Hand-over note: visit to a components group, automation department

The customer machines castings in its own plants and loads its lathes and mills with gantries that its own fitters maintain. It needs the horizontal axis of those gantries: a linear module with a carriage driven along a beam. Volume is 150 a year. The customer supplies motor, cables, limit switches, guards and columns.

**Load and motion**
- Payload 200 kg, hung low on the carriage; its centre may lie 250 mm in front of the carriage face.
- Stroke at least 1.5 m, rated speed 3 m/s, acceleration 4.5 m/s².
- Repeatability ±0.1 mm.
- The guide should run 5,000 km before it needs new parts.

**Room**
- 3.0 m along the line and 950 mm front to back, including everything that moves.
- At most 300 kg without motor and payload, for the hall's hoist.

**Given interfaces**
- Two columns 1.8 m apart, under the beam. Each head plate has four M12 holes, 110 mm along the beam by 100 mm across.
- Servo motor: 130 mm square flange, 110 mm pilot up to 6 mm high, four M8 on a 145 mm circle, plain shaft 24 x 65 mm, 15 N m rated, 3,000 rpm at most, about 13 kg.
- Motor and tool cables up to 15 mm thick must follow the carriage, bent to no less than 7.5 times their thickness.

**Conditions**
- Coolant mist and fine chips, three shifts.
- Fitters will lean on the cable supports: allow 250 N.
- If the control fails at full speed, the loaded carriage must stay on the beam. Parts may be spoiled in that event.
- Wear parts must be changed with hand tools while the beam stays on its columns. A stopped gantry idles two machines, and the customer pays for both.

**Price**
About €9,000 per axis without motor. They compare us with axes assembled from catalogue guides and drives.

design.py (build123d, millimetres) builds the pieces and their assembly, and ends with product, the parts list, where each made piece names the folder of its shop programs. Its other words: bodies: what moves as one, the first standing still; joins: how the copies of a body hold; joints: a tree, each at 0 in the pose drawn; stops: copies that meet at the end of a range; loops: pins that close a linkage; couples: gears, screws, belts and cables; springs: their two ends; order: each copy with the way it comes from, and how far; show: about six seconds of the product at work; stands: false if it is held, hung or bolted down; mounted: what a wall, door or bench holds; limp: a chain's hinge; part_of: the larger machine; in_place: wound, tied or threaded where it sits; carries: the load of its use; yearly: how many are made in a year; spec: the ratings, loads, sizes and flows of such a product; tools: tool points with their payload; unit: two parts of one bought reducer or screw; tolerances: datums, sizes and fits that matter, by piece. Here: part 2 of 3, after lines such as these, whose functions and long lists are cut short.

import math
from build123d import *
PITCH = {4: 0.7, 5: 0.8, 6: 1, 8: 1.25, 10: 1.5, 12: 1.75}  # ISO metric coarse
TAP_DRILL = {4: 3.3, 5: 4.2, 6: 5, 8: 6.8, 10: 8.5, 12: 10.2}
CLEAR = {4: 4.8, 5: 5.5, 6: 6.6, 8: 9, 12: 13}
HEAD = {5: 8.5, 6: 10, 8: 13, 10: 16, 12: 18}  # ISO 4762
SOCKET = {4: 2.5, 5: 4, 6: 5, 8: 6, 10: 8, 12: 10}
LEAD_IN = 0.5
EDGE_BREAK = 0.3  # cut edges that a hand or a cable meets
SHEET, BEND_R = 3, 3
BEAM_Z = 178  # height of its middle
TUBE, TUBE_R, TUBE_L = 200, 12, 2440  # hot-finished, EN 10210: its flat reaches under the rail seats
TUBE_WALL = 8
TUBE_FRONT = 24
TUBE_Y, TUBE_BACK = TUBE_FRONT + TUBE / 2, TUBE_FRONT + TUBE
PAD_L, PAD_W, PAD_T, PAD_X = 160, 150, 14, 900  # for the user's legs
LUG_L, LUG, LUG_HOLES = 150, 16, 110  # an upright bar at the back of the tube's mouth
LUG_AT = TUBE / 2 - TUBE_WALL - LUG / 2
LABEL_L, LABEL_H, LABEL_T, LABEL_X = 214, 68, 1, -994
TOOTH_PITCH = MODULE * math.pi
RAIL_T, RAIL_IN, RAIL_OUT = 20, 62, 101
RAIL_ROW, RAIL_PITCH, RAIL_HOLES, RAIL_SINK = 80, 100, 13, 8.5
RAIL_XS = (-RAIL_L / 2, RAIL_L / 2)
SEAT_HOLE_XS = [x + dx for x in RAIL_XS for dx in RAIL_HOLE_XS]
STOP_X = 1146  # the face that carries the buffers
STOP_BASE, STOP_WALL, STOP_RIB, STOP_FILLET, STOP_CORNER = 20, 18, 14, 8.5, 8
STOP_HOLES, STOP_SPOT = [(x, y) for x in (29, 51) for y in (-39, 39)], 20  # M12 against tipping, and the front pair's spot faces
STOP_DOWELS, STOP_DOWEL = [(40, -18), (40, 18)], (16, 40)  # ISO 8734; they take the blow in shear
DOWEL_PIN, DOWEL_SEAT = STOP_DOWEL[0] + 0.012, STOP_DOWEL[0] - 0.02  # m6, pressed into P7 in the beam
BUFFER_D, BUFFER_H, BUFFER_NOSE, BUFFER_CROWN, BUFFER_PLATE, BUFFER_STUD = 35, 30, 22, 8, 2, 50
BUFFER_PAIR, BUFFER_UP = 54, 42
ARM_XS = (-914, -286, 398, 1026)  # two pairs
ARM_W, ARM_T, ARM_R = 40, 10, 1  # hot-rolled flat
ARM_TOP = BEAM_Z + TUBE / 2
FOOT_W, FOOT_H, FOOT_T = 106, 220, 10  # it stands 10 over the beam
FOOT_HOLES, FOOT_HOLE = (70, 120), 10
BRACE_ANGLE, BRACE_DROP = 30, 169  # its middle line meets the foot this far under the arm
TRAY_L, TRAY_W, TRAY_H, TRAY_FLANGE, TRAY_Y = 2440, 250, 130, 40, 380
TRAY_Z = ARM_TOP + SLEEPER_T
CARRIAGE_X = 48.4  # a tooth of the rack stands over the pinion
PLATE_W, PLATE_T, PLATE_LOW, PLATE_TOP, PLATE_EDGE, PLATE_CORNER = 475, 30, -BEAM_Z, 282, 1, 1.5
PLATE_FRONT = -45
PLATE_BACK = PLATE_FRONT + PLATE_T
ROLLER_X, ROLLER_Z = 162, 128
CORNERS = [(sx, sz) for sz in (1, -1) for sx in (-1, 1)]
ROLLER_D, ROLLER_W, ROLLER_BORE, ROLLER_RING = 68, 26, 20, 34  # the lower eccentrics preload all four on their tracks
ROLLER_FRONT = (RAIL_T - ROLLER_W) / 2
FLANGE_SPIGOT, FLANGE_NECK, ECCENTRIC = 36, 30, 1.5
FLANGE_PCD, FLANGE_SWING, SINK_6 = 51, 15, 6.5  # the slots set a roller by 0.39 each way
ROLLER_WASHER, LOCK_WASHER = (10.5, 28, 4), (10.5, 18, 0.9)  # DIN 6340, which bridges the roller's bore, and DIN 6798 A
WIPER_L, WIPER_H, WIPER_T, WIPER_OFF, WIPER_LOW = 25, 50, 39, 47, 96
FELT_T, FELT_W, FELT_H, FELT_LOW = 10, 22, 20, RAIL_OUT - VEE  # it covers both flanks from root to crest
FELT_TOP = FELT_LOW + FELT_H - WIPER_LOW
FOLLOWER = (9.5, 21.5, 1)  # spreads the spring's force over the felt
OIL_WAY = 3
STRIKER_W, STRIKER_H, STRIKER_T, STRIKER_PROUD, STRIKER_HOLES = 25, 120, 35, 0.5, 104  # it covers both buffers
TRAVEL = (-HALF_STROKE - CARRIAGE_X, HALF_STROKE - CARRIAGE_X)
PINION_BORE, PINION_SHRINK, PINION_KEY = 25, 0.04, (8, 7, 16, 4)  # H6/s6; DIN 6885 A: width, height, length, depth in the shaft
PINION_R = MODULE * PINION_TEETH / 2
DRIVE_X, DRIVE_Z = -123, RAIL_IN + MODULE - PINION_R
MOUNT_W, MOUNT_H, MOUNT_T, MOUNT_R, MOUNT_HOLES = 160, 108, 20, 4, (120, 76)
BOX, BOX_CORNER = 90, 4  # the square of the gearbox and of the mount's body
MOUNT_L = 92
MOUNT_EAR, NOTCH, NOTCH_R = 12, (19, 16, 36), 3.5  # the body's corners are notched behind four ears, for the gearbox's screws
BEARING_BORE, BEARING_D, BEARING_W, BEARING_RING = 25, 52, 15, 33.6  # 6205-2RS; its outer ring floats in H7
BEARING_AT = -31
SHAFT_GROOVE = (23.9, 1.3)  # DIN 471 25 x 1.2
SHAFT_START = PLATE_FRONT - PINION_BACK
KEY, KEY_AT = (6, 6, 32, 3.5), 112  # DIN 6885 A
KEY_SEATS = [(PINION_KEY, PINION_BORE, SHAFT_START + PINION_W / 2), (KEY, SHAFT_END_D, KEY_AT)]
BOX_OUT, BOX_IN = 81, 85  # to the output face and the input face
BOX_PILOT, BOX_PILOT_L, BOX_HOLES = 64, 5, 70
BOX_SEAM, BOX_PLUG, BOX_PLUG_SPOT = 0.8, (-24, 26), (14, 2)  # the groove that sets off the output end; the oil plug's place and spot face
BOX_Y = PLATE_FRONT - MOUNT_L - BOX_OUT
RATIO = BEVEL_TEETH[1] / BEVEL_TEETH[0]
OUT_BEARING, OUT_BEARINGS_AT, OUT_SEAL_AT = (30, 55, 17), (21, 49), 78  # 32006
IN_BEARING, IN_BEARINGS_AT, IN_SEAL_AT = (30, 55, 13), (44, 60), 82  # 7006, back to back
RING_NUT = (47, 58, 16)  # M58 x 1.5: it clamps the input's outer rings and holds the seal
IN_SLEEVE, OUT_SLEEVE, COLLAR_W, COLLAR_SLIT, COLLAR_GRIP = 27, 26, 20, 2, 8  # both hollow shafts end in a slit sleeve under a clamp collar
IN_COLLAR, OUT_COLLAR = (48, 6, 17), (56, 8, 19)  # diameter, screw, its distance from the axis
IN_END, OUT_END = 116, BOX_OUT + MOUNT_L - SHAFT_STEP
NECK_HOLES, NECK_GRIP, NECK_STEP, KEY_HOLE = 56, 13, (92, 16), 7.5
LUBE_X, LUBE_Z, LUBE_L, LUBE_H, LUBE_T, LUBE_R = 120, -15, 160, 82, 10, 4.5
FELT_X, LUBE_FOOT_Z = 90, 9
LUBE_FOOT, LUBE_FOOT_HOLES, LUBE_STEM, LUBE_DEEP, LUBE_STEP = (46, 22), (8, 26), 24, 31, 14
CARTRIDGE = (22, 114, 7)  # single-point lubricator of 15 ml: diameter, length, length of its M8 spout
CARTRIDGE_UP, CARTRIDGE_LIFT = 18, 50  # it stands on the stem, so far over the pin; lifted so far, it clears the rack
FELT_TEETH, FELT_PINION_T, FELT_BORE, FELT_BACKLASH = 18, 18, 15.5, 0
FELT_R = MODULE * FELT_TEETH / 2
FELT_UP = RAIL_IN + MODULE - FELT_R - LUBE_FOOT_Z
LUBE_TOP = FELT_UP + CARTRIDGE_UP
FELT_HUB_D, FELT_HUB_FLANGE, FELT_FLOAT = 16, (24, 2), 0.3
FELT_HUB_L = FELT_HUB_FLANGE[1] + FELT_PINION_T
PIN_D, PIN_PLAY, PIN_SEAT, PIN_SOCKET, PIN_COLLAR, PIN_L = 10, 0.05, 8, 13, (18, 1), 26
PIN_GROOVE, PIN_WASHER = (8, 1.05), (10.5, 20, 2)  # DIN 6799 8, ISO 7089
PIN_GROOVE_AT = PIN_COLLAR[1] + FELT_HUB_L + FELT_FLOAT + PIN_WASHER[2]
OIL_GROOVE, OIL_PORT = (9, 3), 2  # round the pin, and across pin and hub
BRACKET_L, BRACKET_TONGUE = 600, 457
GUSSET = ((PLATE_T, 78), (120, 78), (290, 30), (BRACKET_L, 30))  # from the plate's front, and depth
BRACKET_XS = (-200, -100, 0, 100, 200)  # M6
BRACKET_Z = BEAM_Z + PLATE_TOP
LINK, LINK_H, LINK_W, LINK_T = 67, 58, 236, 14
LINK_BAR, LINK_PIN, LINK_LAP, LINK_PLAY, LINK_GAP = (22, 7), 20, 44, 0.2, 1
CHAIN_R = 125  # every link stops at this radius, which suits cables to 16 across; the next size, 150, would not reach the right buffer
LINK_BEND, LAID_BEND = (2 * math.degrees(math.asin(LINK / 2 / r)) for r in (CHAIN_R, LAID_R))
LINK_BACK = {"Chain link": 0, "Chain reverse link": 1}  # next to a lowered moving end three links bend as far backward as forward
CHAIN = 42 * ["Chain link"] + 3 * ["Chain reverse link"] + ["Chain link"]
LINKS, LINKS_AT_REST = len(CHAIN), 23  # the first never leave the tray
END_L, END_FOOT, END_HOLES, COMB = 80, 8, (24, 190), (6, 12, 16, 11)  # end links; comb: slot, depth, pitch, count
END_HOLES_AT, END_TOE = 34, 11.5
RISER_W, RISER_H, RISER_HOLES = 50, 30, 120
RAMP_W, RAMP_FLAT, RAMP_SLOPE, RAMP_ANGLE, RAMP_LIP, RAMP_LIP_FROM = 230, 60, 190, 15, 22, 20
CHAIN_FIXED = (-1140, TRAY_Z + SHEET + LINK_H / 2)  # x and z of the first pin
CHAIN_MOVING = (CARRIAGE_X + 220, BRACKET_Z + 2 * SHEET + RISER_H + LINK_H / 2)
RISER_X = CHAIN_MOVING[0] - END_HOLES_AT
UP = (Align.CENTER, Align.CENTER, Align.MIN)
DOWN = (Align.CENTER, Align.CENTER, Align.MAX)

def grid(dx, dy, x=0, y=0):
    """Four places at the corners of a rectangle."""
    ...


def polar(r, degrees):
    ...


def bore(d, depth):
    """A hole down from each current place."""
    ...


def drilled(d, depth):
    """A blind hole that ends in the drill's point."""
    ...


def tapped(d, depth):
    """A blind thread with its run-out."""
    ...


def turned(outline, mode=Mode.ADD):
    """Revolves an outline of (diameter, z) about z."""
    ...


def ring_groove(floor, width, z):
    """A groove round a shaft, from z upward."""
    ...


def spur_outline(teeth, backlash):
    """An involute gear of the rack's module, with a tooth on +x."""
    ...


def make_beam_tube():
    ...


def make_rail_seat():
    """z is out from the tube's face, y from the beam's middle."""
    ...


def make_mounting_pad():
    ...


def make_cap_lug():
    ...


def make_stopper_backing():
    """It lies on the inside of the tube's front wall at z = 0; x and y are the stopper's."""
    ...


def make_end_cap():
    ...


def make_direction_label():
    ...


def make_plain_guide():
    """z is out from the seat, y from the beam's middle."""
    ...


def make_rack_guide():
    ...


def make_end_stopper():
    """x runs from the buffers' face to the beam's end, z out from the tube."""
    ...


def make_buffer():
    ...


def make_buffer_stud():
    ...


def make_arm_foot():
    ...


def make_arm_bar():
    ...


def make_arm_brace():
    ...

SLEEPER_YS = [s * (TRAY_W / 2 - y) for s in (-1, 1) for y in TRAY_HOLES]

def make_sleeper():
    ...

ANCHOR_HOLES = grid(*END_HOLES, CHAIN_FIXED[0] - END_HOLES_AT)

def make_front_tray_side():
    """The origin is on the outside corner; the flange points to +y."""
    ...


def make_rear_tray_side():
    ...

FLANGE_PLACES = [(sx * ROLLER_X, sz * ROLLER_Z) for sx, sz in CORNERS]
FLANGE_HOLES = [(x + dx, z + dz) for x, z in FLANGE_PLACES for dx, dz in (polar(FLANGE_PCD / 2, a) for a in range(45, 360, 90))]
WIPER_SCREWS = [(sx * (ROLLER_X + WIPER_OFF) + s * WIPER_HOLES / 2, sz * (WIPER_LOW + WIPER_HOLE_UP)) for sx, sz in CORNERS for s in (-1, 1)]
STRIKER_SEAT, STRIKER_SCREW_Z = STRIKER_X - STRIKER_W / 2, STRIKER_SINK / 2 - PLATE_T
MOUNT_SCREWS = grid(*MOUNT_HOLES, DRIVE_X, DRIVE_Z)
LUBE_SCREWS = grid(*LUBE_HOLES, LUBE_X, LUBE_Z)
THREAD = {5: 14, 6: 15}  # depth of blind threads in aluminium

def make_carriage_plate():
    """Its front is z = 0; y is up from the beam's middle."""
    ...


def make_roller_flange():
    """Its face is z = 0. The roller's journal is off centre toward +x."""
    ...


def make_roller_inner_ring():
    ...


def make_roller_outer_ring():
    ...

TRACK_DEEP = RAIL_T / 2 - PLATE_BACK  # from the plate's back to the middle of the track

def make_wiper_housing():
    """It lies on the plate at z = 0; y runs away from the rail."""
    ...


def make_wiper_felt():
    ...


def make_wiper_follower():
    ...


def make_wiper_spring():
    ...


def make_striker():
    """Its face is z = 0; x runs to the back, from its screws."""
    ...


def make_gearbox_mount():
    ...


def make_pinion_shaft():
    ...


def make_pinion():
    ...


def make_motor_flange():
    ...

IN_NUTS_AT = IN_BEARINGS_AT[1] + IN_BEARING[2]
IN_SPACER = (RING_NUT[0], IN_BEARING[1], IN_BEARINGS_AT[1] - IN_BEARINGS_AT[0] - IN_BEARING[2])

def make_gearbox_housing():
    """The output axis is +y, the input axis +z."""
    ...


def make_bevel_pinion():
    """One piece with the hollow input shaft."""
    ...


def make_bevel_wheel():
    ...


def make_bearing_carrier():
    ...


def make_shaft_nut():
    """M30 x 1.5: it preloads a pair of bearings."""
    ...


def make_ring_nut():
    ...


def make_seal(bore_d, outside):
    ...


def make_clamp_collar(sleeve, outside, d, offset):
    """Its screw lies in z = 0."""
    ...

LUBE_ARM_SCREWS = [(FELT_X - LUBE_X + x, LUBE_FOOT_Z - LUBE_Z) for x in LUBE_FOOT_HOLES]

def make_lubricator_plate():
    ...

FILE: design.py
def lubricator_arm_outline():
    """(x, y, corner radius) of the foot and the stem."""
    s, h = LUBE_STEM / 2, LUBE_FOOT[1] / 2
    toe, top = LUBE_FOOT[0] - s, LUBE_TOP
    return [(-s, -h, 2), (toe, -h, 4), (toe, h, 4), (s, h, 7), (s, top, 4), (-s, top, 4)]


OIL_AT = PIN_SEAT + 2.5 - LUBE_DEEP
OIL_INLET = ((0, LUBE_TOP, OIL_AT), (0, -1, 0), 8, 9, CARTRIDGE_UP - 2)  # mouth, way, thread, its depth, depth: from the cartridge down to the pin


def make_lubricator_arm():
    """Its foot lies on the lubricator plate at z = 0; the stem rises behind the carriage plate."""
    with BuildPart() as arm:
        with BuildSketch() as outline:
            Polygon(*[p[:2] for p in lubricator_arm_outline()], align=None)
            for x, y, r in lubricator_arm_outline():
                fillet(outline.vertices().sort_by_distance((x, y))[0], r)
        extrude(amount=-LUBE_DEEP)
        with Locations((0, LUBE_FOOT[1] / 2)):
            Box(LUBE_L, LUBE_L, LUBE_STEP, align=(Align.CENTER, Align.MIN, Align.MAX), mode=Mode.SUBTRACT)
        with Locations(*[(x, 0) for x in LUBE_FOOT_HOLES]):
            tapped(6, THREAD[6])
        with Locations(Location((0, FELT_UP, -LUBE_DEEP), (180, 0, 0))):
            bore(PIN_D, PIN_SOCKET - 1)  # H7
            bore(PIN_D - 0.2, PIN_SOCKET)
        at, way, d, thread_deep, deep = OIL_INLET
        with Locations(Plane(at, z_dir=-Vector(way))):
            bore(d, thread_deep)
            drilled(TAP_DRILL[d], deep)
    return arm.part


def pin_outline():
    c, d = LEAD_IN, PIN_D - PIN_PLAY
    return [(d - 2 * c, -PIN_SEAT), (d, c - PIN_SEAT), (d, 0), (PIN_COLLAR[0], 0), PIN_COLLAR, (d, PIN_COLLAR[1]), (d, PIN_L - c), (d - 2 * c, PIN_L)]


HUB_OIL_AT = FELT_HUB_FLANGE[1] + FELT_PINION_T / 2
PIN_OIL_AT = PIN_COLLAR[1] + HUB_OIL_AT


def make_feed_pin():
    with BuildPart() as pin:
        turned([(0, -PIN_SEAT), *pin_outline(), (0, PIN_L)])
        ring_groove(*PIN_GROOVE, PIN_GROOVE_AT)
        ring_groove(*OIL_GROOVE, PIN_OIL_AT - OIL_GROOVE[1] / 2)
        with Locations((0, 0, PIN_OIL_AT + 2)):
            bore(OIL_WAY, 2 * PIN_L)
        with Locations(Location((PIN_D / 2, 0, PIN_OIL_AT), (0, 90, 0))):
            bore(OIL_PORT, PIN_D)
    return pin.part


def felt_hub_outline():
    return [(FELT_HUB_FLANGE[0], 0), FELT_HUB_FLANGE, (FELT_HUB_D, FELT_HUB_FLANGE[1]), (FELT_HUB_D, FELT_HUB_L - 1), (FELT_HUB_D - 1.5, FELT_HUB_L)]


def make_felt_hub():
    with BuildPart() as hub:
        turned([(PIN_D, 0), *felt_hub_outline(), (PIN_D, FELT_HUB_L)])  # H7
        with Locations(Location((FELT_HUB_D / 2, 0, HUB_OIL_AT), (0, 90, 0))):
            bore(OIL_PORT, FELT_HUB_D)
    return hub.part


def make_oil_cartridge():
    d, length, spout = CARTRIDGE
    with BuildPart() as cartridge:
        turned([(OIL_WAY, -spout), (7, -spout), (8, 0.5 - spout), (8, 0), (13, 0), (13, 3), (d, 8), (d, length - 2), (d - 4, length), (0, length),
                (0, 0), (OIL_WAY, 0)])
    return cartridge.part


def make_felt_pinion():
    with BuildPart() as pinion:
        extrude(spur_outline(FELT_TEETH, FELT_BACKLASH), FELT_PINION_T, dir=(0, 0, 1))
        Hole(FELT_BORE / 2)
    return pinion.part


# ================================================================ chain bracket
def channel(width, depth, plane):
    """The section of a sheet on z = 0 whose two edges are bent down; depth counts from its top."""
    with BuildSketch(plane) as section:
        with Locations((0, SHEET)):
            RectangleRounded(width, 2 * depth, BEND_R + SHEET, align=(Align.CENTER, Align.MAX))
            Rectangle(width, depth, align=(Align.CENTER, Align.MAX), mode=Mode.INTERSECT)
        RectangleRounded(width - 2 * SHEET, 2 * depth, BEND_R, align=(Align.CENTER, Align.MAX), mode=Mode.SUBTRACT)
    return section.sketch


BRACKET_HOLES = [(x, PLATE_T / 2) for x in BRACKET_XS] + [(RISER_X - CARRIAGE_X, TRAY_Y - PLATE_FRONT + s * RISER_HOLES / 2) for s in (-1, 1)]


def make_chain_bracket():
    """It lies on the plate's top edge at z = 0; its two gussets butt on the plate's back."""
    with BuildPart() as bracket:
        extrude(channel(PLATE_W, GUSSET[0][1], Plane.XZ.offset(-PLATE_T)), BRACKET_L - PLATE_T, dir=(0, 1, 0))
        with BuildSketch(Plane.YZ):
            Polygon((PLATE_T, SHEET), *[(y, SHEET - depth) for y, depth in GUSSET], (BRACKET_L, SHEET), align=None)
        extrude(amount=PLATE_W, both=True, mode=Mode.INTERSECT)
        ends = bracket.edges().group_by(Axis.Y)
        gussets = bracket.edges().filter_by(lambda e: e.length > GUSSET[0][1] and e.center().Z < -2 * BEND_R)
        chamfer(ends[0] + ends[-1] + gussets, EDGE_BREAK)
        with BuildPart() as tongue:
            Box(BRACKET_TONGUE, PLATE_T + SHEET, SHEET, align=(Align.CENTER, Align.MIN, Align.MIN))
            chamfer(tongue.edges(), EDGE_BREAK)
        with Locations(*[(x, y, SHEET) for x, y in BRACKET_HOLES]):
            bore(CLEAR[6], SHEET)
    return bracket.part


def make_chain_ramp():
    """The origin is under the riser's middle; the slope falls toward +x."""
    slope = Location((RAMP_FLAT, 0, -BEND_R), (0, RAMP_ANGLE, 0)) * Location((0, 0, BEND_R))
    with BuildPart() as ramp:
        with Locations((RAMP_FLAT, 0)):
            Box(RAMP_FLAT + RISER_W / 2, RAMP_NECK, SHEET, align=(Align.MAX, Align.CENTER, Align.MIN))
        revolve(ramp.faces().sort_by(Axis.X)[-1], Axis((RAMP_FLAT, 0, -BEND_R), (0, 1, 0)), RAMP_ANGLE)
        with Locations(slope):
            Box(RAMP_LIP_FROM, RAMP_NECK, SHEET, align=(Align.MIN, Align.CENTER, Align.MIN))
        lips = Plane(slope * Plane.YZ.offset(RAMP_LIP_FROM).location)
        extrude(channel(RAMP_W, RAMP_LIP, lips), RAMP_SLOPE - RAMP_LIP_FROM, dir=lips.z_dir)
        with Locations((0, 0, SHEET)), GridLocations(0, RISER_HOLES, 1, 2):
            bore(CLEAR[6], SHEET)
    return ramp.part


RAMP_NECK = RAMP_W - 2 * (BEND_R + 2 * SHEET)


def make_chain_riser():
    with BuildPart() as riser:
        Box(RISER_W, LINK_W, RISER_H, align=DOWN)
        with Locations(*grid(*END_HOLES)):
            tapped(6, THREAD[6])
        with Locations(Location((0, 0, -RISER_H), (180, 0, 0))), GridLocations(0, RISER_HOLES, 1, 2):
            tapped(6, THREAD[6])
    return riser.part


# ---------------------------------------------------------------- the bought cable chain
def side_plates(outline, pin_at=None, eye_at=None):
    """Two side plates, half-lapped at each pivot: a pin on the inner lap, an eye in the outer lap."""
    lap, r = (LINK_T - LINK_PLAY) / 2, LINK_LAP / 2
    inner, outer = Plane.XZ.offset(LINK_W / 2 - LINK_T), Plane.XZ.offset(LINK_W / 2 - lap)
    with BuildPart() as plates:
        with BuildSketch(inner):
            Polygon(*outline, align=None)
        extrude(amount=LINK_T)
        if pin_at is not None:
            with Locations(inner), Locations((pin_at, 0)):
                Cylinder(r, lap, align=UP)
                with Locations((0, 0, lap)):
                    Cylinder(r + LINK_PLAY, LINK_T, align=UP, mode=Mode.SUBTRACT)
                Cylinder(LINK_PIN / 2, LINK_T - 0.5, align=UP)
        if eye_at is not None:
            with Locations(outer), Locations((eye_at, 0)):
                Cylinder(r, lap, align=UP)
                bore(LINK_LAP + 2 * LINK_PLAY, LINK_T)
                Cylinder((LINK_PIN + LINK_PLAY) / 2, lap, align=UP, mode=Mode.SUBTRACT)
        mirror(about=Plane.XZ)
    return plates.part


def make_chain_link(backward):
    """z points into the loop. The dogs inside its laps, which stop it at the least and the most bend, are left out"""
    r, end = LINK_H / 2, LINK - LINK_GAP
    outer, inner = (r * math.tan(math.radians(a)) for a in (backward * LINK_BEND, LINK_BEND / 2))
    with BuildPart() as link:
        add(side_plates([(0, 0), (outer, -r), (end, -r), (end, 0), (end - inner, r), (inner, r)], 0, LINK))
        with BuildSketch(Plane.XZ):
            with Locations((LINK / 2, 0)), GridLocations(0, LINK_H - LINK_BAR[1], 1, 2):
                RectangleRounded(*LINK_BAR, 2)
        extrude(amount=LINK_W / 2 - LINK_T, both=True)
    return link.part


def chain_end(**pivot):
    """An end link with its pivot at the origin, and its foot and cable comb toward -x."""
    r, foot = LINK_H / 2, END_FOOT - LINK_H / 2
    with BuildPart() as end:
        add(side_plates([(-END_L, -r), (-r, -r), (0, 0), (-20, 20), (-r - 4, 12), (-END_L + 20, foot), (-END_L, foot)], **pivot))
        with Locations((-END_TOE, 0, foot)):
            Box(END_L - END_TOE, LINK_W - 2 * LINK_T - 1, END_FOOT, align=(Align.MAX, Align.CENTER, Align.MAX))
        with Locations((-END_L, 0, foot)):
            Box(END_L - r, LINK_W - LINK_T, END_FOOT, align=(Align.MIN, Align.CENTER, Align.MAX))
            with GridLocations(0, COMB[2], 1, COMB[3]):
                Box(2 * COMB[1], COMB[0], END_FOOT, align=DOWN, mode=Mode.SUBTRACT)
        with Locations(*[(x, y, foot) for x, y in grid(*END_HOLES, -END_HOLES_AT)]):
            bore(CLEAR[6], END_FOOT)
    return end.part


def make_chain_fixed_end():
    return chain_end(eye_at=0)


def make_chain_moving_end():
    return chain_end(pin_at=0)


def crossing(function, low, high):
    """Where a rising function passes through zero."""
    for _ in range(24):
        middle = (low + high) / 2
        low, high = (middle, high) if function(middle) < 0 else (low, middle)
    return middle


RAMP_GAP = Vector(END_HOLES_AT - RAMP_FLAT, RISER_H + LINK_H / 2 + SHEET + BEND_R).dot(Vector(polar(1, 90 - RAMP_ANGLE))) - SHEET - BEND_R - LINK_H / 2
RAMP_DROOP = RAMP_ANGLE + math.degrees(math.asin((RAMP_GAP - LINK_GAP) / (2 * LINK)))


def chain_links(foot, crown, bend):
    """(x, z, heading) at each pin. From foot to crown, counted in links, each link turns by bend; elsewhere the chain lies straight or
    bends back. A long upper run sinks until its reverse links bear on the ramp."""
    (x, z), turn, pins = CHAIN_FIXED, 0, []
    droops = {LINKS - 4: RAMP_ANGLE, LINKS - 3: RAMP_ANGLE, LINKS - 2: RAMP_DROOP, LINKS - 1: RAMP_DROOP}
    for n, kind in enumerate(CHAIN):
        least = -bend * LINK_BACK[kind]
        turn += least + (bend - least) * max(min(n + 1, crown) - max(n, foot), 0)
        heading = max(turn, 180 - droops.get(n, 180))
        pins.append((x, z, heading))
        dx, dz = polar(LINK, heading)
        x, z = x + dx, z + dz
    return pins + [(x, z, 180)]


def chain_pose(travel, bend):
    """(x, z, heading) of each link with the carriage moved by travel."""
    def from_foot(foot):
        crown = crossing(lambda c: CHAIN_MOVING[1] - chain_links(foot, c, bend)[-1][1], foot + 120 / bend, min(foot + 270 / bend, LINKS))
        return chain_links(foot, crown, bend)

    return from_foot(crossing(lambda foot: from_foot(foot)[-1][0] - CHAIN_MOVING[0] - travel, LINKS_AT_REST, LINKS - 7))[:-1]


def chain_bends(travel, bend):
    headings = [0] + [link[2] for link in chain_pose(travel, bend)]
    return [b - a for a, b in zip(headings, headings[1:])]


# ================================================================ standard parts
def make_ring(bore_d, outside, width):
    with BuildPart() as ring:
        Cylinder(outside / 2, width, align=UP)
        Hole(bore_d / 2)
    return ring.part


def make_inner_ring(bore_d, outside, width):
    return make_ring(bore_d, (2 * bore_d + outside) / 3, width)


def make_outer_ring(bore_d, outside, width):
    return make_ring((2 * bore_d + outside) / 3 + 0.06, outside, width)


def screw(head, d, length, socket):
    """A head of (diameter, z) on a shank that points down, with a hexagon socket."""
    top = head[-1][1]
    with BuildPart() as body:
        turned([(0, -length), (d - 1.2, -length), (d, 0.6 - length), *head, (0, top)])
        with BuildSketch(Plane.XY.offset(top)):
            RegularPolygon(socket / 2, 6, major_radius=False)
        extrude(amount=-0.6 * socket, mode=Mode.SUBTRACT)
    return body.part


def make_cap_screw(d, length):
    return screw([(d, 0), (HEAD[d], 0), (HEAD[d], 0.9 * d), (HEAD[d] - 0.18 * d, d)], d, length, SOCKET[d])


def make_button_screw(length):
    return screw([(6, 0), (10.5, 0), (10.5, 0.5), (9.5, 1.3), (7.4, 2.5), (4.8, 3.3)], 6, length, 4)


def make_sunk_screw(length):
    return screw([(4, -2.48), (8.96, 0)], 4, length, SOCKET[4])


def make_set_screw(d, length):
    return screw([(d, 0)], d, length, d / 2)


def make_lock_nut(d, flats, height, overall):
    with BuildPart() as nut:
        with BuildSketch():
            RegularPolygon(flats / 2, 6, major_radius=False)
        extrude(amount=overall)
        turned([(d, 0), (flats - 0.1, 0), (1.2 * flats, 0.12 * d), (1.2 * flats, height - 0.12 * d), (flats - 0.1, height), (0.94 * flats, height),
                (0.8 * flats, overall), (d, overall)], Mode.INTERSECT)
    return nut.part


def make_key(width, height, length):
    with BuildPart() as key:
        with BuildSketch():
            SlotOverall(length, width)
        extrude(amount=height)
        chamfer(key.edges().filter_by(Plane.XY), 0.3)
    return key.part


def make_dowel(d, length):
    with BuildPart() as dowel:
        Cylinder(d / 2, length, align=DOWN)
        chamfer(dowel.edges().filter_by(GeomType.CIRCLE), 2 * LEAD_IN)
    return dowel.part


GREASE_NIPPLE_D = 6  # thread, major diameter
GREASE_NIPPLE_DEEP = 5.5  # length of the thread
GREASE_NIPPLE_AF = 7  # hexagon, across flats
GREASE_NIPPLE_BODY = 3  # height of the hexagon
GREASE_NIPPLE_ANGLE = 0  # the head's lean from the thread's axis
GREASE_NIPPLE_Z = 3  # height at which the head's axis leaves the thread's
GREASE_NIPPLE_OUT = 0  # along the head's axis to its foot
GREASE_NIPPLE_HEAD = 6.5  # diameter of the head's bead, which the coupler grips


def make_grease_nipple_nipple():
    lean = math.radians(GREASE_NIPPLE_ANGLE)
    along = (math.sin(lean), 0, math.cos(lean))
    with BuildPart() as nipple:
        Cylinder(GREASE_NIPPLE_D / 2, GREASE_NIPPLE_DEEP, align=(Align.CENTER, Align.CENTER, Align.MAX))
        chamfer(nipple.edges().group_by(Axis.Z)[0], 0.6)
        with BuildSketch():
            RegularPolygon(GREASE_NIPPLE_AF / 2, 6, major_radius=False, rotation=30)  # a flat faces +x
        extrude(amount=GREASE_NIPPLE_BODY)
        with BuildSketch(Plane(origin=(0, 0, GREASE_NIPPLE_Z), x_dir=(along[2], 0, -along[0]), z_dir=(0, -1, 0))):  # half the head
            f = GREASE_NIPPLE_OUT
            Polygon((0, 0), (3, 0), (3, f), (2.45, f + 1.4), (2.45, f + 2.8), (GREASE_NIPPLE_HEAD / 2, f + 3.8), (GREASE_NIPPLE_HEAD / 2, f + 4.9), (1.6, f + 7.5), (0, f + 7.5), align=None)
        revolve(axis=Axis((0, 0, GREASE_NIPPLE_Z), along))
        with Locations(Plane(origin=(0, 0, GREASE_NIPPLE_Z), x_dir=(along[2], 0, -along[0]), z_dir=along).offset(GREASE_NIPPLE_OUT + 7.5)):
            Cylinder(1, 1, mode=Mode.SUBTRACT)
            with Locations((0, 0, -0.9)):
                Sphere(0.9)  # the ball that closes it
        with Locations((0, 0, -GREASE_NIPPLE_DEEP)):
            Cylinder(1.25, GREASE_NIPPLE_DEEP + GREASE_NIPPLE_Z, align=(Align.CENTER, Align.CENTER, Align.MIN), mode=Mode.SUBTRACT)
    return nipple.part


EXTERNAL_CIRCLIP_T = 1.2  # ring thickness
EXTERNAL_CIRCLIP_LUG = 4.4  # height of the lugs, across the ring
EXTERNAL_CIRCLIP_B = 3  # ring's width opposite the gap
EXTERNAL_CIRCLIP_HOLE = 2  # plier holes
EXTERNAL_CIRCLIP_WIDE = 4  # width of a lug, along the ring
EXTERNAL_CIRCLIP_GROOVE = SHAFT_GROOVE[0]  # groove diameter
EXTERNAL_CIRCLIP_GAP = 4.2  # gap between the lugs, fitted


def make_external_circlip_ring():
    inner = EXTERNAL_CIRCLIP_GROOVE / 2  # it sits on the groove's floor
    across = EXTERNAL_CIRCLIP_GAP / 2 + EXTERNAL_CIRCLIP_WIDE / 2  # from the middle to a plier hole
    with BuildPart() as ring:
        with BuildSketch() as flat:
            with Locations((0, 0.2 * EXTERNAL_CIRCLIP_B)):
                Circle(inner + 0.8 * EXTERNAL_CIRCLIP_B)  # off centre: the ring thins towards its lugs
            with Locations((-across, -0.6 * inner), (across, -0.6 * inner)):
                Rectangle(EXTERNAL_CIRCLIP_WIDE, inner + EXTERNAL_CIRCLIP_LUG, align=(Align.CENTER, Align.MAX))
            Circle(inner + EXTERNAL_CIRCLIP_LUG, mode=Mode.INTERSECT)
            Circle(inner, mode=Mode.SUBTRACT)
            Rectangle(EXTERNAL_CIRCLIP_GAP, inner + 2 * EXTERNAL_CIRCLIP_LUG, align=(Align.CENTER, Align.MAX), mode=Mode.SUBTRACT)
            fillet(flat.vertices(), 0.15 * EXTERNAL_CIRCLIP_B)
            down = math.sqrt((inner + EXTERNAL_CIRCLIP_LUG - EXTERNAL_CIRCLIP_HOLE) ** 2 - across**2)
            with Locations((-across, -down), (across, -down)):
                Circle(EXTERNAL_CIRCLIP_HOLE / 2, mode=Mode.SUBTRACT)  # for the pliers
        extrude(amount=EXTERNAL_CIRCLIP_T)
    return ring.part


def make_e_clip():
    with BuildPart() as clip:
        add(make_ring(PIN_GROOVE[0], 16, 1))
        Box(16, 6.5, 1, align=(Align.MIN, Align.CENTER, Align.MIN), mode=Mode.SUBTRACT)
    return clip.part


# ================================================================ places
def front(x, y, z, turn=0):
    """A place whose z points to the front; z counts from the beam's middle."""
    return Location((x, y, BEAM_Z + z), (90, 0, turn))


def back(x, y, z, turn=0):
    return Location((x, y, BEAM_Z + z), (-90, 0, turn))


def on_plate(x, z, out=0, turn=0):
    return front(CARRIAGE_X + x, PLATE_FRONT - out, z, turn)


def along(z):
    return Location((0, 0, z))


def copies(name, count, first=1):
    return [f"{name}-{k}" for k in range(first, first + count)]


ENDS = [Location((s * TUBE_L / 2, TUBE_Y, BEAM_Z), (0, s * 90, 90)) for s in (-1, 1)]
STOPPERS = [front(-STOP_X, TUBE_FRONT, 0, 180), front(STOP_X, TUBE_FRONT, 0)]
BUFFERS = [p * Location((0, s * BUFFER_PAIR / 2, BUFFER_UP), (0, -90, 0)) for p in STOPPERS for s in (-1, 1)]
ROLLERS = [back(CARRIAGE_X + sx * (ROLLER_X - ECCENTRIC), ROLLER_FRONT, sz * ROLLER_Z) for sx, sz in CORNERS]
WIPERS = [on_plate(sx * (ROLLER_X + WIPER_OFF), sz * WIPER_LOW, -PLATE_T, 90 - sz * 90) for sx, sz in CORNERS]
MOUNT = on_plate(DRIVE_X, DRIVE_Z)
SHAFT = on_plate(DRIVE_X, DRIVE_Z, turn=-90)
GEARBOX = Location((CARRIAGE_X + DRIVE_X, BOX_Y, BEAM_Z + DRIVE_Z))
OUTPUT = GEARBOX * Location((0, 0, 0), (-90, 0, 90))
IN_CLAMP = GEARBOX * along(IN_END - COLLAR_W / 2)
OUT_CLAMP = OUTPUT * Location((0, 0, OUT_END - COLLAR_W / 2), (0, 0, -90))
KEYS = [SHAFT * Location((d / 2 - key[3], 0, z), (0, 90, 0)) for key, d, z in KEY_SEATS]
STRIKERS = [on_plate(0, 0, turn=turn) * Location((PLATE_W / 2 + STRIKER_PROUD, 0, STRIKER_SCREW_Z), (0, 90, 0)) for turn in (180, 0)]
FOLLOWERS = [p * Location((0, FELT_TOP, -TRACK_DEEP), (-90, 0, 0)) for p in WIPERS]
LUBE_ARM = on_plate(FELT_X, LUBE_FOOT_Z, -LUBE_T)
FEED_PIN = back(CARRIAGE_X + FELT_X, PLATE_FRONT + LUBE_T + LUBE_DEEP, LUBE_FOOT_Z + FELT_UP)
FELT_TURN = -90 - math.degrees((CARRIAGE_X + FELT_X) % TOOTH_PITCH / FELT_R)
FELT_HUB = FEED_PIN * Location((0, 0, PIN_COLLAR[1] + FELT_FLOAT / 2), (0, 0, FELT_TURN))
POSE = chain_pose(0, LAID_BEND)
LINK_PLACES = {kind: [Location((x, TRAY_Y, z), (0, -heading, 0)) for (x, z, heading), k in zip(POSE, CHAIN) if k == kind] for kind in LINK_BACK}
ARM_Y = TUBE_BACK + FOOT_T

if __name__ == "__main__":
    seat, pad, cap_lug, end_cap = make_rail_seat(), make_mounting_pad(), make_cap_lug(), make_end_cap()
    rack_guide, plain_guide, stopper, buffer, stud = make_rack_guide(), make_plain_guide(), make_end_stopper(), make_buffer(), make_buffer_stud()
    arm_foot, arm_bar, arm_brace, sleeper = make_arm_foot(), make_arm_bar(), make_arm_brace(), make_sleeper()
    roller_flange, roller_inner, roller_outer = make_roller_flange(), make_roller_inner_ring(), make_roller_outer_ring()
    wiper, felt, follower, spring = make_wiper_housing(), make_wiper_felt(), make_wiper_follower(), make_wiper_spring()
    backing, dowel, striker, nipple = make_stopper_backing(), make_dowel(DOWEL_PIN, STOP_DOWEL[1]), make_striker(), make_grease_nipple_nipple()
    link, reverse_link = (make_chain_link(backward) for backward in LINK_BACK.values())
    m5x50, m6x16, m6x20, m6x25, m6x30 = (make_cap_screw(*size) for size in ((5, 50), (6, 16), (6, 20), (6, 25), (6, 30)))
    m8x20, m8x25, m8x40, m10x25, m12x45 = (make_cap_screw(*size) for size in ((8, 20), (8, 25), (8, 40), (10, 25), (12, 45)))
    sunk, button, washer, lock_washer = make_sunk_screw(12), make_button_screw(16), make_ring(*ROLLER_WASHER), make_ring(*LOCK_WASHER)
    nut_6, nut_8 = make_lock_nut(6, 10, 5.2, 7), make_lock_nut(8, 13, 6.8, 9.2)
    flip = Location((0, 0, 0), (180, 0, 0))
    assembly = Compound(children=[
        Location((0, TUBE_Y, BEAM_Z)) * make_beam_tube(),  # Beam tube-1
        *[front(0, TUBE_FRONT, 0, turn) * seat for turn in (0, 180)],  # Rail seat
        *[Location((s * PAD_X, TUBE_Y, BEAM_Z - TUBE / 2)) * pad for s in (-1, 1)],  # Mounting pad
        *[Location((s * TUBE_L / 2, TUBE_Y + LUG_AT, BEAM_Z), (0, s * 90, 90)) * cap_lug for s in (-1, 1)],  # Cap lug
        *[p * along(-TUBE_WALL) * backing for p in STOPPERS],  # Stopper backing
        *[p * end_cap for p in ENDS],  # End cap
        *[p * Location((x, y, SHEET)) * sunk for p in ENDS for x, y in grid(2 * LUG_AT, LUG_HOLES)],  # Cap screw
        front(LABEL_X, TUBE_FRONT, 0) * make_direction_label(),  # Direction label-1
        *[front(x, RAIL_T, 0) * rack_guide for x in RAIL_XS],  # Rack guide
        *[front(x, RAIL_T, 0, 180) * plain_guide for x in RAIL_XS],  # Plain guide
        *[front(x, RAIL_SINK, s * RAIL_ROW) * m8x25 for s in (1, -1) for x in SEAT_HOLE_XS],  # Rail screw
        *[p * stopper for p in STOPPERS],  # End stopper
        *[p * Location((x, y, STOP_BASE)) * m12x45 for p in STOPPERS for x, y in STOP_HOLES],  # Stopper screw
        *[p * Location((x, y, STOP_BASE)) * dowel for p in STOPPERS for x, y in STOP_DOWELS],  # Stopper dowel
        *[p * buffer for p in BUFFERS],  # Buffer
        *[p * stud for p in BUFFERS],  # Buffer stud
        *[p * along(-STOP_WALL) * flip * nut_8 for p in BUFFERS],  # Buffer nut
        *[back(x, TUBE_BACK, 0) * arm_foot for x in ARM_XS],  # Arm foot
        *[Location((x, ARM_Y, ARM_TOP - ARM_T / 2), (0, 0, 90)) * arm_bar for x in ARM_XS],  # Arm bar
        *[Location((x, ARM_Y, ARM_TOP - ARM_T - BRACE_DROP), (BRACE_ANGLE, 0, 90)) * arm_brace for x in ARM_XS],  # Arm brace
        *[Location((x, TRAY_Y, TRAY_Z)) * sleeper for x in ARM_XS],  # Sleeper
        *[back(x, ARM_Y, z) * m8x20 for arm_x in ARM_XS for x, z in grid(*FOOT_HOLES, arm_x)],  # Arm screw
        Location((0, TRAY_Y - TRAY_W / 2, TRAY_Z)) * make_front_tray_side(),  # Front tray side-1
        Location((0, TRAY_Y + TRAY_W / 2, TRAY_Z)) * make_rear_tray_side(),  # Rear tray side-1
        *[Location((x, TRAY_Y + y, TRAY_Z + SHEET)) * sunk for x in ARM_XS for y in SLEEPER_YS],  # Tray screw
        on_plate(0, 0) * make_carriage_plate(),  # Carriage plate-1
        *[on_plate(x, z, turn=180 * (x > 0)) * roller_flange for x, z in FLANGE_PLACES],  # Roller flange
        *[on_plate(x, z, -SINK_6) * m6x20 for x, z in FLANGE_HOLES],  # Flange screw

        *[p * roller_inner for p in ROLLERS],  # Roller inner ring
        *[p * roller_outer for p in ROLLERS],  # Roller outer ring
        *[p * along(ROLLER_W) * washer for p in ROLLERS],  # Roller washer
        *[p * along(ROLLER_W + ROLLER_WASHER[2]) * lock_washer for p in ROLLERS],  # Roller lock washer
        *[p * along(ROLLER_W + ROLLER_WASHER[2] + LOCK_WASHER[2]) * m10x25 for p in ROLLERS],  # Roller screw
        *[p * wiper for p in WIPERS],  # Wiper housing
        *[p * Location((0, FELT_LOW - WIPER_LOW, -TRACK_DEEP), (0, 90, 0)) * felt for p in WIPERS],  # Wiper felt
        *[p * follower for p in FOLLOWERS],  # Wiper follower
        *[p * along(FOLLOWER[2]) * spring for p in FOLLOWERS],  # Wiper spring
        *[p * Location((0, WIPER_H, -TRACK_DEEP), (-90, 0, 0)) * nipple for p in WIPERS],  # Oil nipple
        *[back(CARRIAGE_X + x, PLATE_BACK + WIPER_T, z) * m5x50 for x, z in WIPER_SCREWS],  # Wiper screw
        *[p * striker for p in STRIKERS],  # Striker
        *[p * Location((0, s * STRIKER_HOLES / 2, -SINK_6)) * m6x30 for p in STRIKERS for s in (-1, 1)],  # Striker screw
        MOUNT * make_gearbox_mount(),  # Gearbox mount-1
        *[on_plate(x, z, MOUNT_T) * m8x40 for x, z in MOUNT_SCREWS],  # Mount screw
        SHAFT * make_pinion_shaft(),  # Pinion shaft-1
        SHAFT * along(SHAFT_START) * make_pinion(),  # Pinion-1
        KEYS[0] * make_key(*PINION_KEY[:3]),  # Pinion key-1
        KEYS[1] * make_key(*KEY[:3]),  # Parallel key-1
        SHAFT * along(BEARING_AT) * make_ring(BEARING_BORE, BEARING_RING, BEARING_W),  # Support bearing inner ring-1
        MOUNT * along(BEARING_AT) * make_ring(BEARING_RING + 0.06, BEARING_D, BEARING_W),  # Support bearing outer ring-1
        SHAFT * along(BEARING_AT + BEARING_W) * make_external_circlip_ring(),  # Shaft circlip-1
        GEARBOX * make_gearbox_housing(),  # Gearbox housing-1
        OUTPUT * make_bearing_carrier(),  # Gearbox bearing carrier-1
        OUTPUT * make_bevel_wheel(),  # Gearbox bevel wheel-1
        *[OUTPUT * along(z) * make_inner_ring(*OUT_BEARING) for z in OUT_BEARINGS_AT],  # Output bearing inner ring
        *[OUTPUT * along(z) * make_outer_ring(*OUT_BEARING) for z in OUT_BEARINGS_AT],  # Output bearing outer ring
        OUTPUT * along(OUT_BEARINGS_AT[1] + OUT_BEARING[2]) * make_shaft_nut(),  # Output lock nut-1
        OUTPUT * along(OUT_SEAL_AT) * make_seal(*OUT_BEARING[:2]),  # Output seal-1
        OUT_CLAMP * make_clamp_collar(OUT_SLEEVE, *OUT_COLLAR),  # Output clamp collar-1
        OUT_CLAMP * Location((OUT_COLLAR[2], COLLAR_GRIP, 0), (-90, 0, 0)) * m8x25,  # Output clamp screw-1
        GEARBOX * Location((BOX / 2 - BOX_PLUG_SPOT[1], *BOX_PLUG), (0, 90, 0)) * make_set_screw(8, 8),  # Gearbox oil plug-1
        GEARBOX * Location((0, 0, 0), (0, 0, 90)) * make_bevel_pinion(),  # Gearbox bevel pinion-1
        *[GEARBOX * along(z) * make_inner_ring(*IN_BEARING) for z in IN_BEARINGS_AT],  # Input bearing inner ring
        *[GEARBOX * along(z) * make_outer_ring(*IN_BEARING) for z in IN_BEARINGS_AT],  # Input bearing outer ring
        GEARBOX * along(IN_BEARINGS_AT[0] + IN_BEARING[2]) * make_ring(*IN_SPACER),  # Input bearing spacer-1
        GEARBOX * along(IN_NUTS_AT) * make_shaft_nut(),  # Input lock nut-1
        GEARBOX * along(IN_NUTS_AT) * make_ring_nut(),  # Input ring nut-1
        GEARBOX * along(IN_SEAL_AT) * make_seal(IN_BEARING[0], RING_NUT[0]),  # Input seal-1
        IN_CLAMP * make_clamp_collar(IN_SLEEVE, *IN_COLLAR),  # Motor coupling-1
        IN_CLAMP * Location((IN_COLLAR[2], COLLAR_GRIP, 0), (-90, 0, 0)) * m6x20,  # Coupling screw-1
        *[MOUNT * Location((x, y, MOUNT_L - MOUNT_EAR)) * flip * m6x25 for x, y in grid(BOX_HOLES, BOX_HOLES)],  # Gearbox screw
        GEARBOX * along(BOX_IN) * make_motor_flange(),  # Motor flange-1
        *[GEARBOX * Location((x, y, BOX_IN + NECK_GRIP)) * m6x25 for x, y in grid(NECK_HOLES, NECK_HOLES)],  # Neck screw
        on_plate(LUBE_X, LUBE_Z) * make_lubricator_plate(),  # Lubricator plate-1
        *[on_plate(x, z, -SINK_6) * m6x16 for x, z in LUBE_SCREWS],  # Lubricator screw
        *[on_plate(LUBE_X + x, LUBE_Z + z, -SINK_6) * m6x16 for x, z in LUBE_ARM_SCREWS],  # Lubricator screw
        LUBE_ARM * make_lubricator_arm(),  # Lubricator arm-1
        LUBE_ARM * Location(OIL_INLET[0], (-90, 0, 0)) * make_oil_cartridge(),  # Oil cartridge-1
        FEED_PIN * make_feed_pin(),  # Feed pin-1
        FELT_HUB * make_felt_hub(),  # Felt hub-1
        FELT_HUB * along(FELT_HUB_FLANGE[1]) * make_felt_pinion(),  # Felt pinion-1
        FEED_PIN * along(PIN_GROOVE_AT - PIN_WASHER[2]) * make_ring(*PIN_WASHER),  # Pin washer-1
        FEED_PIN * along(PIN_GROOVE_AT) * make_e_clip(),  # Pin clip-1
        Location((CARRIAGE_X, PLATE_FRONT, BRACKET_Z)) * make_chain_bracket(),  # Chain bracket-1
        *[Location((CARRIAGE_X + x, PLATE_FRONT + PLATE_T / 2, BRACKET_Z + SHEET)) * button for x in BRACKET_XS],  # Bracket screw
        Location((RISER_X, TRAY_Y, BRACKET_Z + SHEET)) * make_chain_ramp(),  # Chain ramp-1
        Location((RISER_X, TRAY_Y, CHAIN_MOVING[1] - LINK_H / 2)) * make_chain_riser(),  # Chain riser-1
        *[Location((RISER_X, TRAY_Y + s * RISER_HOLES / 2, BRACKET_Z)) * flip * button for s in (-1, 1)],  # Riser screw
        Location((CHAIN_FIXED[0], TRAY_Y, CHAIN_FIXED[1])) * make_chain_fixed_end(),  # Chain fixed end-1
        *[p * link for p in LINK_PLACES["Chain link"]],  # Chain link
        *[p * reverse_link for p in LINK_PLACES["Chain reverse link"]],  # Chain reverse link
        Location((CHAIN_MOVING[0], TRAY_Y, CHAIN_MOVING[1])) * make_chain_moving_end(),  # Chain moving end-1
        *[Location((x, TRAY_Y + y, TRAY_Z + SHEET + END_FOOT)) * m6x20 for x, y in ANCHOR_HOLES],  # Anchor screw
        *[Location((x, TRAY_Y + y, TRAY_Z)) * flip * nut_6 for x, y in ANCHOR_HOLES],  # Anchor nut
        *[Location((x, y, CHAIN_MOVING[1] - LINK_H / 2 + END_FOOT)) * m6x20 for x, y in grid(*END_HOLES, RISER_X, TRAY_Y)],  # Chain screw
    ])


# ================================================================ product
def made(name, material, finish):
    return {name: {"folder": name.lower().replace(" ", "_"), "material": material, "finish": finish}}


def part_of(unit, material, finish, grams, **more):
    return {"bought": unit, "material": material, "finish": finish, "grams": grams, **more}


def black(standard):
    return {"bought": standard, "finish": "blackened steel"}


def thread(male, d, start, end):
    return {"male": male, "d": d, "pitch": PITCH[d], "from": start, "to": end}


def put(names, way, travel):
    return {"put": [names] if isinstance(names, str) else names, "from": way, "travel": travel}


def hinge(name, place, axis=(0, 1, 0)):
    return {"name": name, "type": "hinge", "on": "carriage", "moves": name, "at": list(place.position), "axis": axis}


def run(start, end, steps, seconds, bend=LINK_BEND):
    """One move of the carriage, eased at both ends, with the chain rolling along and closing from bend onto its stops."""
    for k in range(1, steps + 1):
        travel = start + (end - start) * (1 - math.cos(math.pi * k / steps)) / 2
        bends = chain_bends(travel, bend + (LINK_BEND - bend) * min(2 * k / steps, 1))
        yield {"move": {"input": travel / FEED * RATIO, **{f"chain {n + 1}": bends[n] - BENDS[n] for n in ROLLING}}, "seconds": seconds / steps, "steady": True}


S235, S355, ALUMINIUM = "mild steel S235", "structural steel S355", "aluminium 6061-T6"
WHITE, BLACK, ORANGE = "#ecebe6 paint", "#1c1c1e paint", "#e2601a paint"
BEARING_UNIT = "sealed deep-groove ball bearing 6205-2RS, 25 x 52 x 15, greased for life"
# These four units are ordered by specification, not by a catalogue number
GEARBOX_UNIT = "right-angle servo bevel gearbox, size 90, 3 : 1, 60 N m, 3 arcmin, keyed hollow shaft 20 with clamp collar"  # the torque is that of its output
BUFFER_UNIT = "conical polyurethane stop buffer 35 x 30 on a steel plate, stud M8 x 50"
CHAIN_UNIT = f"cable chain, pitch 67, 208 x 44 inside, R{CHAIN_R}, 46 links, 3 of them with reverse bend for a lowered moving end, with pivoting end links"
ROLLER_UNIT = "V guide roller 20 x 68 x 26, 90 degrees, sealed double-row ball bearing, 17 kN"
LEFT, RIGHT, FRONT, BACK, ABOVE, BELOW = (-1, 0, 0), (1, 0, 0), (0, -1, 0), (0, 1, 0), (0, 0, 1), (0, 0, -1)
HAND, PAYLOAD = 250, 1962  # N
CRASH = 150000  # N: the peak when 255 kg at 3 m/s crush the buffers, which are then renewed
FEED = -math.radians(PINION_R)  # mm a degree: the motor, turning clockwise, drives the carriage to the left
BENDS, ROLLING = chain_bends(0, LAID_BEND), range(LINKS_AT_REST, LINKS)
LINK_COPIES = [f"{kind}-{CHAIN[:n + 1].count(kind)}" for n, kind in enumerate(CHAIN)]
BOX_FIXED = ["Gearbox housing-1", "Gearbox bearing carrier-1", *copies("Output bearing outer ring", 2), *copies("Input bearing outer ring", 2),
             "Input bearing spacer-1", "Input ring nut-1", "Output seal-1", "Input seal-1", "Gearbox oil plug-1"]
BOX_OUTPUT = ["Gearbox bevel wheel-1", *copies("Output bearing inner ring", 2), "Output lock nut-1", "Output clamp collar-1", "Output clamp screw-1"]
BOX_INPUT = ["Gearbox bevel pinion-1", *copies("Input bearing inner ring", 2), "Input lock nut-1", "Motor coupling-1", "Coupling screw-1"]

product = {
    "name": "Linear gantry axis module",
    "yearly": 150,
    "part_of": "gantry robot",
    "pieces": {
        **made("Beam tube", S355, WHITE),
        **made("Rail seat", S235, WHITE),
        **made("Mounting pad", S235, WHITE),
        **made("Cap lug", S235, WHITE),
        **made("Stopper backing", S355, WHITE),
        **made("End cap", S235, BLACK),
        **made("Direction label", "aluminium 5052-H32", "aluminium"),
        **made("Rack guide", "alloy steel 42CrMo4", "bright steel"),
        **made("Plain guide", "alloy steel 42CrMo4", "bright steel"),
        **made("End stopper", "steel C45", "blackened steel"),
        **made("Arm foot", S235, BLACK),
        **made("Arm bar", S235, BLACK),
        **made("Arm brace", S235, BLACK),
        **made("Sleeper", S235, BLACK),
        **made("Front tray side", S355, BLACK),
        **made("Rear tray side", S355, BLACK),
        **made("Carriage plate", ALUMINIUM, ORANGE),
        **made("Roller flange", "steel C45", "blackened steel"),
        **made("Wiper housing", ALUMINIUM, "black anodised"),
        **made("Wiper felt", "felt", "felt"),
        **made("Wiper follower", "aluminium 5052-H32", "aluminium"),
        **made("Wiper spring", "spring steel", "bright steel"),
        **made("Striker", "steel C45", ORANGE),
        **made("Gearbox mount", ALUMINIUM, "#8d8b89 anodised"),
        **made("Pinion shaft", "alloy steel 42CrMo4", "bright steel"),
        **made("Motor flange", ALUMINIUM, "#3a3b3d paint"),
        **made("Lubricator plate", ALUMINIUM, "black anodised"),
        **made("Lubricator arm", ALUMINIUM, "black anodised"),
        **made("Feed pin", "free-cutting steel 11SMnPb30", "bright steel"),
        **made("Felt hub", "phosphor bronze", "bronze"),
        **made("Felt pinion", "felt", "felt"),
        **made("Chain bracket", S235, BLACK),
        **made("Chain ramp", S355, BLACK),
        **made("Chain riser", ALUMINIUM, "black anodised"),
        "Buffer": part_of(BUFFER_UNIT, "TPU", "#dcdad2 plastic", 21),
        "Buffer stud": part_of(BUFFER_UNIT, S235, "blackened steel", 33, threads=[thread(True, 8, [0, 0, 0], [0, 0, -BUFFER_STUD])]),
        "Roller inner ring": part_of(ROLLER_UNIT, "bearing steel 100Cr6", "bright steel", 120),
        "Roller outer ring": part_of(ROLLER_UNIT, "bearing steel 100Cr6", "bright steel", 380),
        "Gearbox housing": part_of(GEARBOX_UNIT, "aluminium A356", "#2a2b2d paint", 1840, threads=[
            *[thread(False, 6, [x, y, BOX_IN], [x, y, BOX_IN - THREAD[6]]) for x, y in grid(NECK_HOLES, NECK_HOLES)],
            *[thread(False, 6, [x, BOX_OUT, z], [x, BOX_OUT - THREAD[6], z]) for x, z in grid(BOX_HOLES, BOX_HOLES)]]),
        "Gearbox oil plug": part_of(GEARBOX_UNIT, "steel C45", "blackened steel", 3),
        "Gearbox bearing carrier": part_of(GEARBOX_UNIT, "steel C45", "bright steel", 1450),
        "Gearbox bevel wheel": part_of(GEARBOX_UNIT, "case-hardening steel 16MnCr5", "bright steel", 540),
        "Gearbox bevel pinion": part_of(GEARBOX_UNIT, "case-hardening steel 16MnCr5", "bright steel", 300),
        "Output bearing inner ring": part_of(GEARBOX_UNIT, "bearing steel 100Cr6", "bright steel", 60),
        "Output bearing outer ring": part_of(GEARBOX_UNIT, "bearing steel 100Cr6", "bright steel", 115),
        "Input bearing inner ring": part_of(GEARBOX_UNIT, "bearing steel 100Cr6", "bright steel", 40),
        "Input bearing outer ring": part_of(GEARBOX_UNIT, "bearing steel 100Cr6", "bright steel", 75),
        "Input bearing spacer": part_of(GEARBOX_UNIT, "steel C45", "bright steel", 15),
        "Input ring nut": part_of(GEARBOX_UNIT, "steel C45", "blackened steel", 110),
        "Input lock nut": part_of(GEARBOX_UNIT, "steel C45", "blackened steel", 30),
        "Output lock nut": part_of(GEARBOX_UNIT, "steel C45", "blackened steel", 30),
        "Output seal": part_of(GEARBOX_UNIT, "rubber NBR", "black rubber", 12),
        "Input seal": part_of(GEARBOX_UNIT, "rubber NBR", "black rubber", 9),
        **{name: part_of(GEARBOX_UNIT, "steel C45", "blackened steel", grams, threads=[thread(False, d, [x, -COLLAR_SLIT / 2, 0], [x, -2.5 * d, 0])])
           for name, (_, d, x), grams in (("Motor coupling", IN_COLLAR, 185), ("Output clamp collar", OUT_COLLAR, 270))},
        "Output clamp screw": part_of(GEARBOX_UNIT, "bolt steel 23MnB4", "blackened steel", 15, threads=[thread(True, 8, [0, 0, 0], [0, 0, -25])]),
        "Coupling screw": part_of(GEARBOX_UNIT, "bolt steel 23MnB4", "blackened steel", 7, threads=[thread(True, 6, [0, 0, 0], [0, 0, -20])]),
        "Support bearing inner ring": part_of(BEARING_UNIT, "bearing steel 100Cr6", "bright steel", 40),
        "Support bearing outer ring": part_of(BEARING_UNIT, "bearing steel 100Cr6", "bright steel", 90),
        "Pinion": part_of("stock spur gear, module 2.5, 23 teeth, 20 wide, case hardened to 60 HRC, ground to quality 6, bore 25 H6 with keyway",
                          "case-hardening steel 16MnCr5", "bright steel", 320),
        "Pinion key": part_of("parallel key DIN6885 A 8 x 7 x 16, steel C45", "steel C45", "bright steel", 6.2),
        "Parallel key": part_of("parallel key DIN6885 A 6 x 6 x 32, steel C45", "steel C45", "bright steel", 8.7),
        "Shaft circlip": part_of("shaft circlip DIN 471 25 x 1.2, groove 23.9 x 1.3", "spring steel", "blackened steel", 1.8, flexible=True),
        "Stopper dowel": part_of("hardened dowel pin 16 m6 x 40, steel, ISO 8734", "bearing steel 100Cr6", "blackened steel", 63),
        "Oil cartridge": part_of("single-point lubricator, gas driven, 15 ml of oil over 1 to 12 months, spout M8", "PA6", "#d8d4c4 plastic", 28,
                                 threads=[thread(True, 8, [0, 0, 0], [0, 0, -CARTRIDGE[2]])]),
        "Roller washer": part_of("heavy washer DIN 6340 10.5, 28 x 4, hardened and tempered to 350 HV", "steel C45", "blackened steel", 17),
        "Roller lock washer": part_of("serrated lock washer DIN 6798 A 10.5, 18 x 0.9", "spring steel", "blackened steel", 1.1),
        "Oil nipple": part_of("grease nipple M6, DIN 71412 A, straight", "zinc steel", "zinc steel", 3.1, threads=[thread(True, 6, [0, 0, -5.5], [0, 0, 0])]),
        **{kind: part_of(CHAIN_UNIT, "PA6-GF30", "#343538 plastic", 200) for kind in LINK_BACK},
        "Chain fixed end": part_of(CHAIN_UNIT, "PA6-GF30", "#343538 plastic", 260),
        "Chain moving end": part_of(CHAIN_UNIT, "PA6-GF30", "#343538 plastic", 270),
        "Rail screw": black("ISO4762 M8x25"),
        "Stopper screw": black("ISO4762 M12x45"),  # 12.9
        "Arm screw": black("ISO4762 M8x20"),
        "Striker screw": black("ISO4762 M6x30"),
        "Mount screw": black("ISO4762 M8x40"),
        "Roller screw": black("ISO4762 M10x25"),
        "Flange screw": black("ISO4762 M6x20"),
        "Anchor screw": black("ISO4762 M6x20"),
        "Chain screw": black("ISO4762 M6x20"),
        "Neck screw": black("ISO4762 M6x25"),
        "Gearbox screw": black("ISO4762 M6x25"),
        "Lubricator screw": black("ISO4762 M6x16"),
        "Wiper screw": black("ISO4762 M5x50"),
        "Bracket screw": black("ISO7380 M6x16"),
        "Riser screw": black("ISO7380 M6x16"),
        "Cap screw": black("ISO10642 M4x12"),
        "Tray screw": black("ISO10642 M4x12"),
        "Buffer nut": black("ISO7040 M8"),
        "Anchor nut": black("ISO7040 M6"),
        "Pin washer": {"bought": "ISO7089 M10"},
        "Pin clip": {"bought": "DIN6799 8"},
    },
    "bodies": {
        "frame": ["Beam tube-1"],  # with the chain links that never leave the tray, which are hinged too
        "carriage": ["Carriage plate-1", *copies("Roller flange", 4), *copies("Flange screw", 16), *copies("Roller inner ring", 4),
                     *copies("Roller washer", 4), *copies("Roller lock washer", 4), *copies("Roller screw", 4), *copies("Wiper housing", 4),
                     *copies("Wiper felt", 4), *copies("Wiper follower", 4), *copies("Wiper spring", 4), *copies("Oil nipple", 4),
                     *copies("Wiper screw", 8), *copies("Striker", 2), *copies("Striker screw", 4),
                     "Gearbox mount-1", *copies("Mount screw", 4), "Support bearing outer ring-1", *BOX_FIXED,
                     *copies("Gearbox screw", 4), "Motor flange-1", *copies("Neck screw", 4), "Lubricator plate-1",
                     *copies("Lubricator screw", 6), "Lubricator arm-1", "Oil cartridge-1", "Feed pin-1", "Pin washer-1",
                     "Pin clip-1", "Chain bracket-1", *copies("Bracket screw", 5), "Chain ramp-1", "Chain riser-1", *copies("Riser screw", 2),
                     "Chain moving end-1", *copies("Chain screw", 4)],
        "pinion": ["Pinion shaft-1", "Pinion-1", "Pinion key-1", "Parallel key-1", "Support bearing inner ring-1", "Shaft circlip-1", *BOX_OUTPUT],
        "input": BOX_INPUT,
        "felt pinion": ["Felt pinion-1", "Felt hub-1"],
        **{f"roller {k}": [f"Roller outer ring-{k}"] for k in range(1, 5)},
        **{f"chain {n + 1}": [LINK_COPIES[n]] for n in ROLLING},
    },
    "joins": [
        *[[name, "Beam tube-1", "weld"]  # MAG fillets, unbroken all round; the beam is straightened to 1 and stress relieved before it is machined
          for piece in ("Rail seat", "Mounting pad", "Cap lug", "Stopper backing") for name in copies(piece, 2)],
        *[[f"{a}-{k}", f"{b}-{k}", "weld"] for k in range(1, 5)  # MAG fillets
          for a, b in (("Arm bar", "Arm foot"), ("Arm brace", "Arm foot"), ("Arm brace", "Arm bar"), ("Sleeper", "Arm bar"))],
        ["Direction label-1", "Beam tube-1", "glue"],
        *[[f"Buffer-{k}", f"Buffer stud-{k}", "glue"] for k in range(1, 5)],  # bonded by the buffers' maker
        *[[name, "Beam tube-1", "press"] for name in copies("Stopper dowel", 4)],
        ["Shaft circlip-1", "Pinion shaft-1", "snap"],
        ["Support bearing inner ring-1", "Pinion shaft-1", "press"],  # k6, between collar and circlip
        ["Pinion-1", "Pinion shaft-1", "press"],  # shrunk on over its key: the pinion at 180 C, the shaft chilled in dry ice
        ["Gearbox bevel wheel-1", "Pinion shaft-1", "clamp"],  # slid in by hand; the collar's M8 at 40 N m holds 120 N m without play
        ["Felt pinion-1", "Felt hub-1", "press"],
        ["Feed pin-1", "Lubricator arm-1", "glue"],  # retaining compound, which also seals the oil way
    ],
    "tolerances": {"together": [["Beam tube", "End stopper"]]},  # the dowel holes are reamed with the stopper screwed on, and it is marked for its end
    "joints": [
        {"name": "X", "type": "slide", "on": "frame", "moves": "carriage", "at": [CARRIAGE_X, RAIL_T / 2, BEAM_Z], "axis": RIGHT, "range": TRAVEL},
        hinge("pinion", SHAFT),
        hinge("input", GEARBOX, BELOW),
        hinge("felt pinion", FEED_PIN, FRONT),
        *[hinge(f"roller {k}", place) for k, place in enumerate(ROLLERS, 1)],
        *[{"name": f"chain {n + 1}", "type": "hinge", "on": f"chain {n}" if n > LINKS_AT_REST else "frame", "moves": f"chain {n + 1}",
           "at": [POSE[n][0], TRAY_Y, POSE[n][1]], "axis": FRONT, "limp": True,
           "range": [way * LINK_BEND - BENDS[n] for way in (-LINK_BACK[CHAIN[n]], 1)]} for n in ROLLING],
    ],
    "loops": [{"between": [f"chain {LINKS}", "carriage"], "at": [CHAIN_MOVING[0], TRAY_Y, CHAIN_MOVING[1]], "axis": FRONT}],
    "stops": [{"joint": "X", "at": TRAVEL[0], "between": ["Striker-1", "Buffer-1"]},  # a striker meets both buffers of its stopper
              {"joint": "X", "at": TRAVEL[1], "between": ["Striker-2", "Buffer-3"]}],
    "couples": [
        {"follows": "pinion", "drive": "input", "ratio": 1 / RATIO, "between": ["Gearbox bevel wheel-1", "Gearbox bevel pinion-1"], "unit": True},
        # Each pinion and roller runs on both lengths of its rail; one is named
        {"follows": "X", "drive": "pinion", "ratio": FEED, "between": ["Rack guide-1", "Pinion-1"]},
        {"follows": "felt pinion", "drive": "X", "ratio": math.degrees(1 / FELT_R), "between": ["Felt pinion-1", "Rack guide-2"]},
        *[{"follows": f"roller {k}", "drive": "X", "friction": True, "between": [f"Roller outer ring-{k}", rail]}
          for k, rail in enumerate(copies("Rack guide", 2) + copies("Plain guide", 2), 1)],
    ],
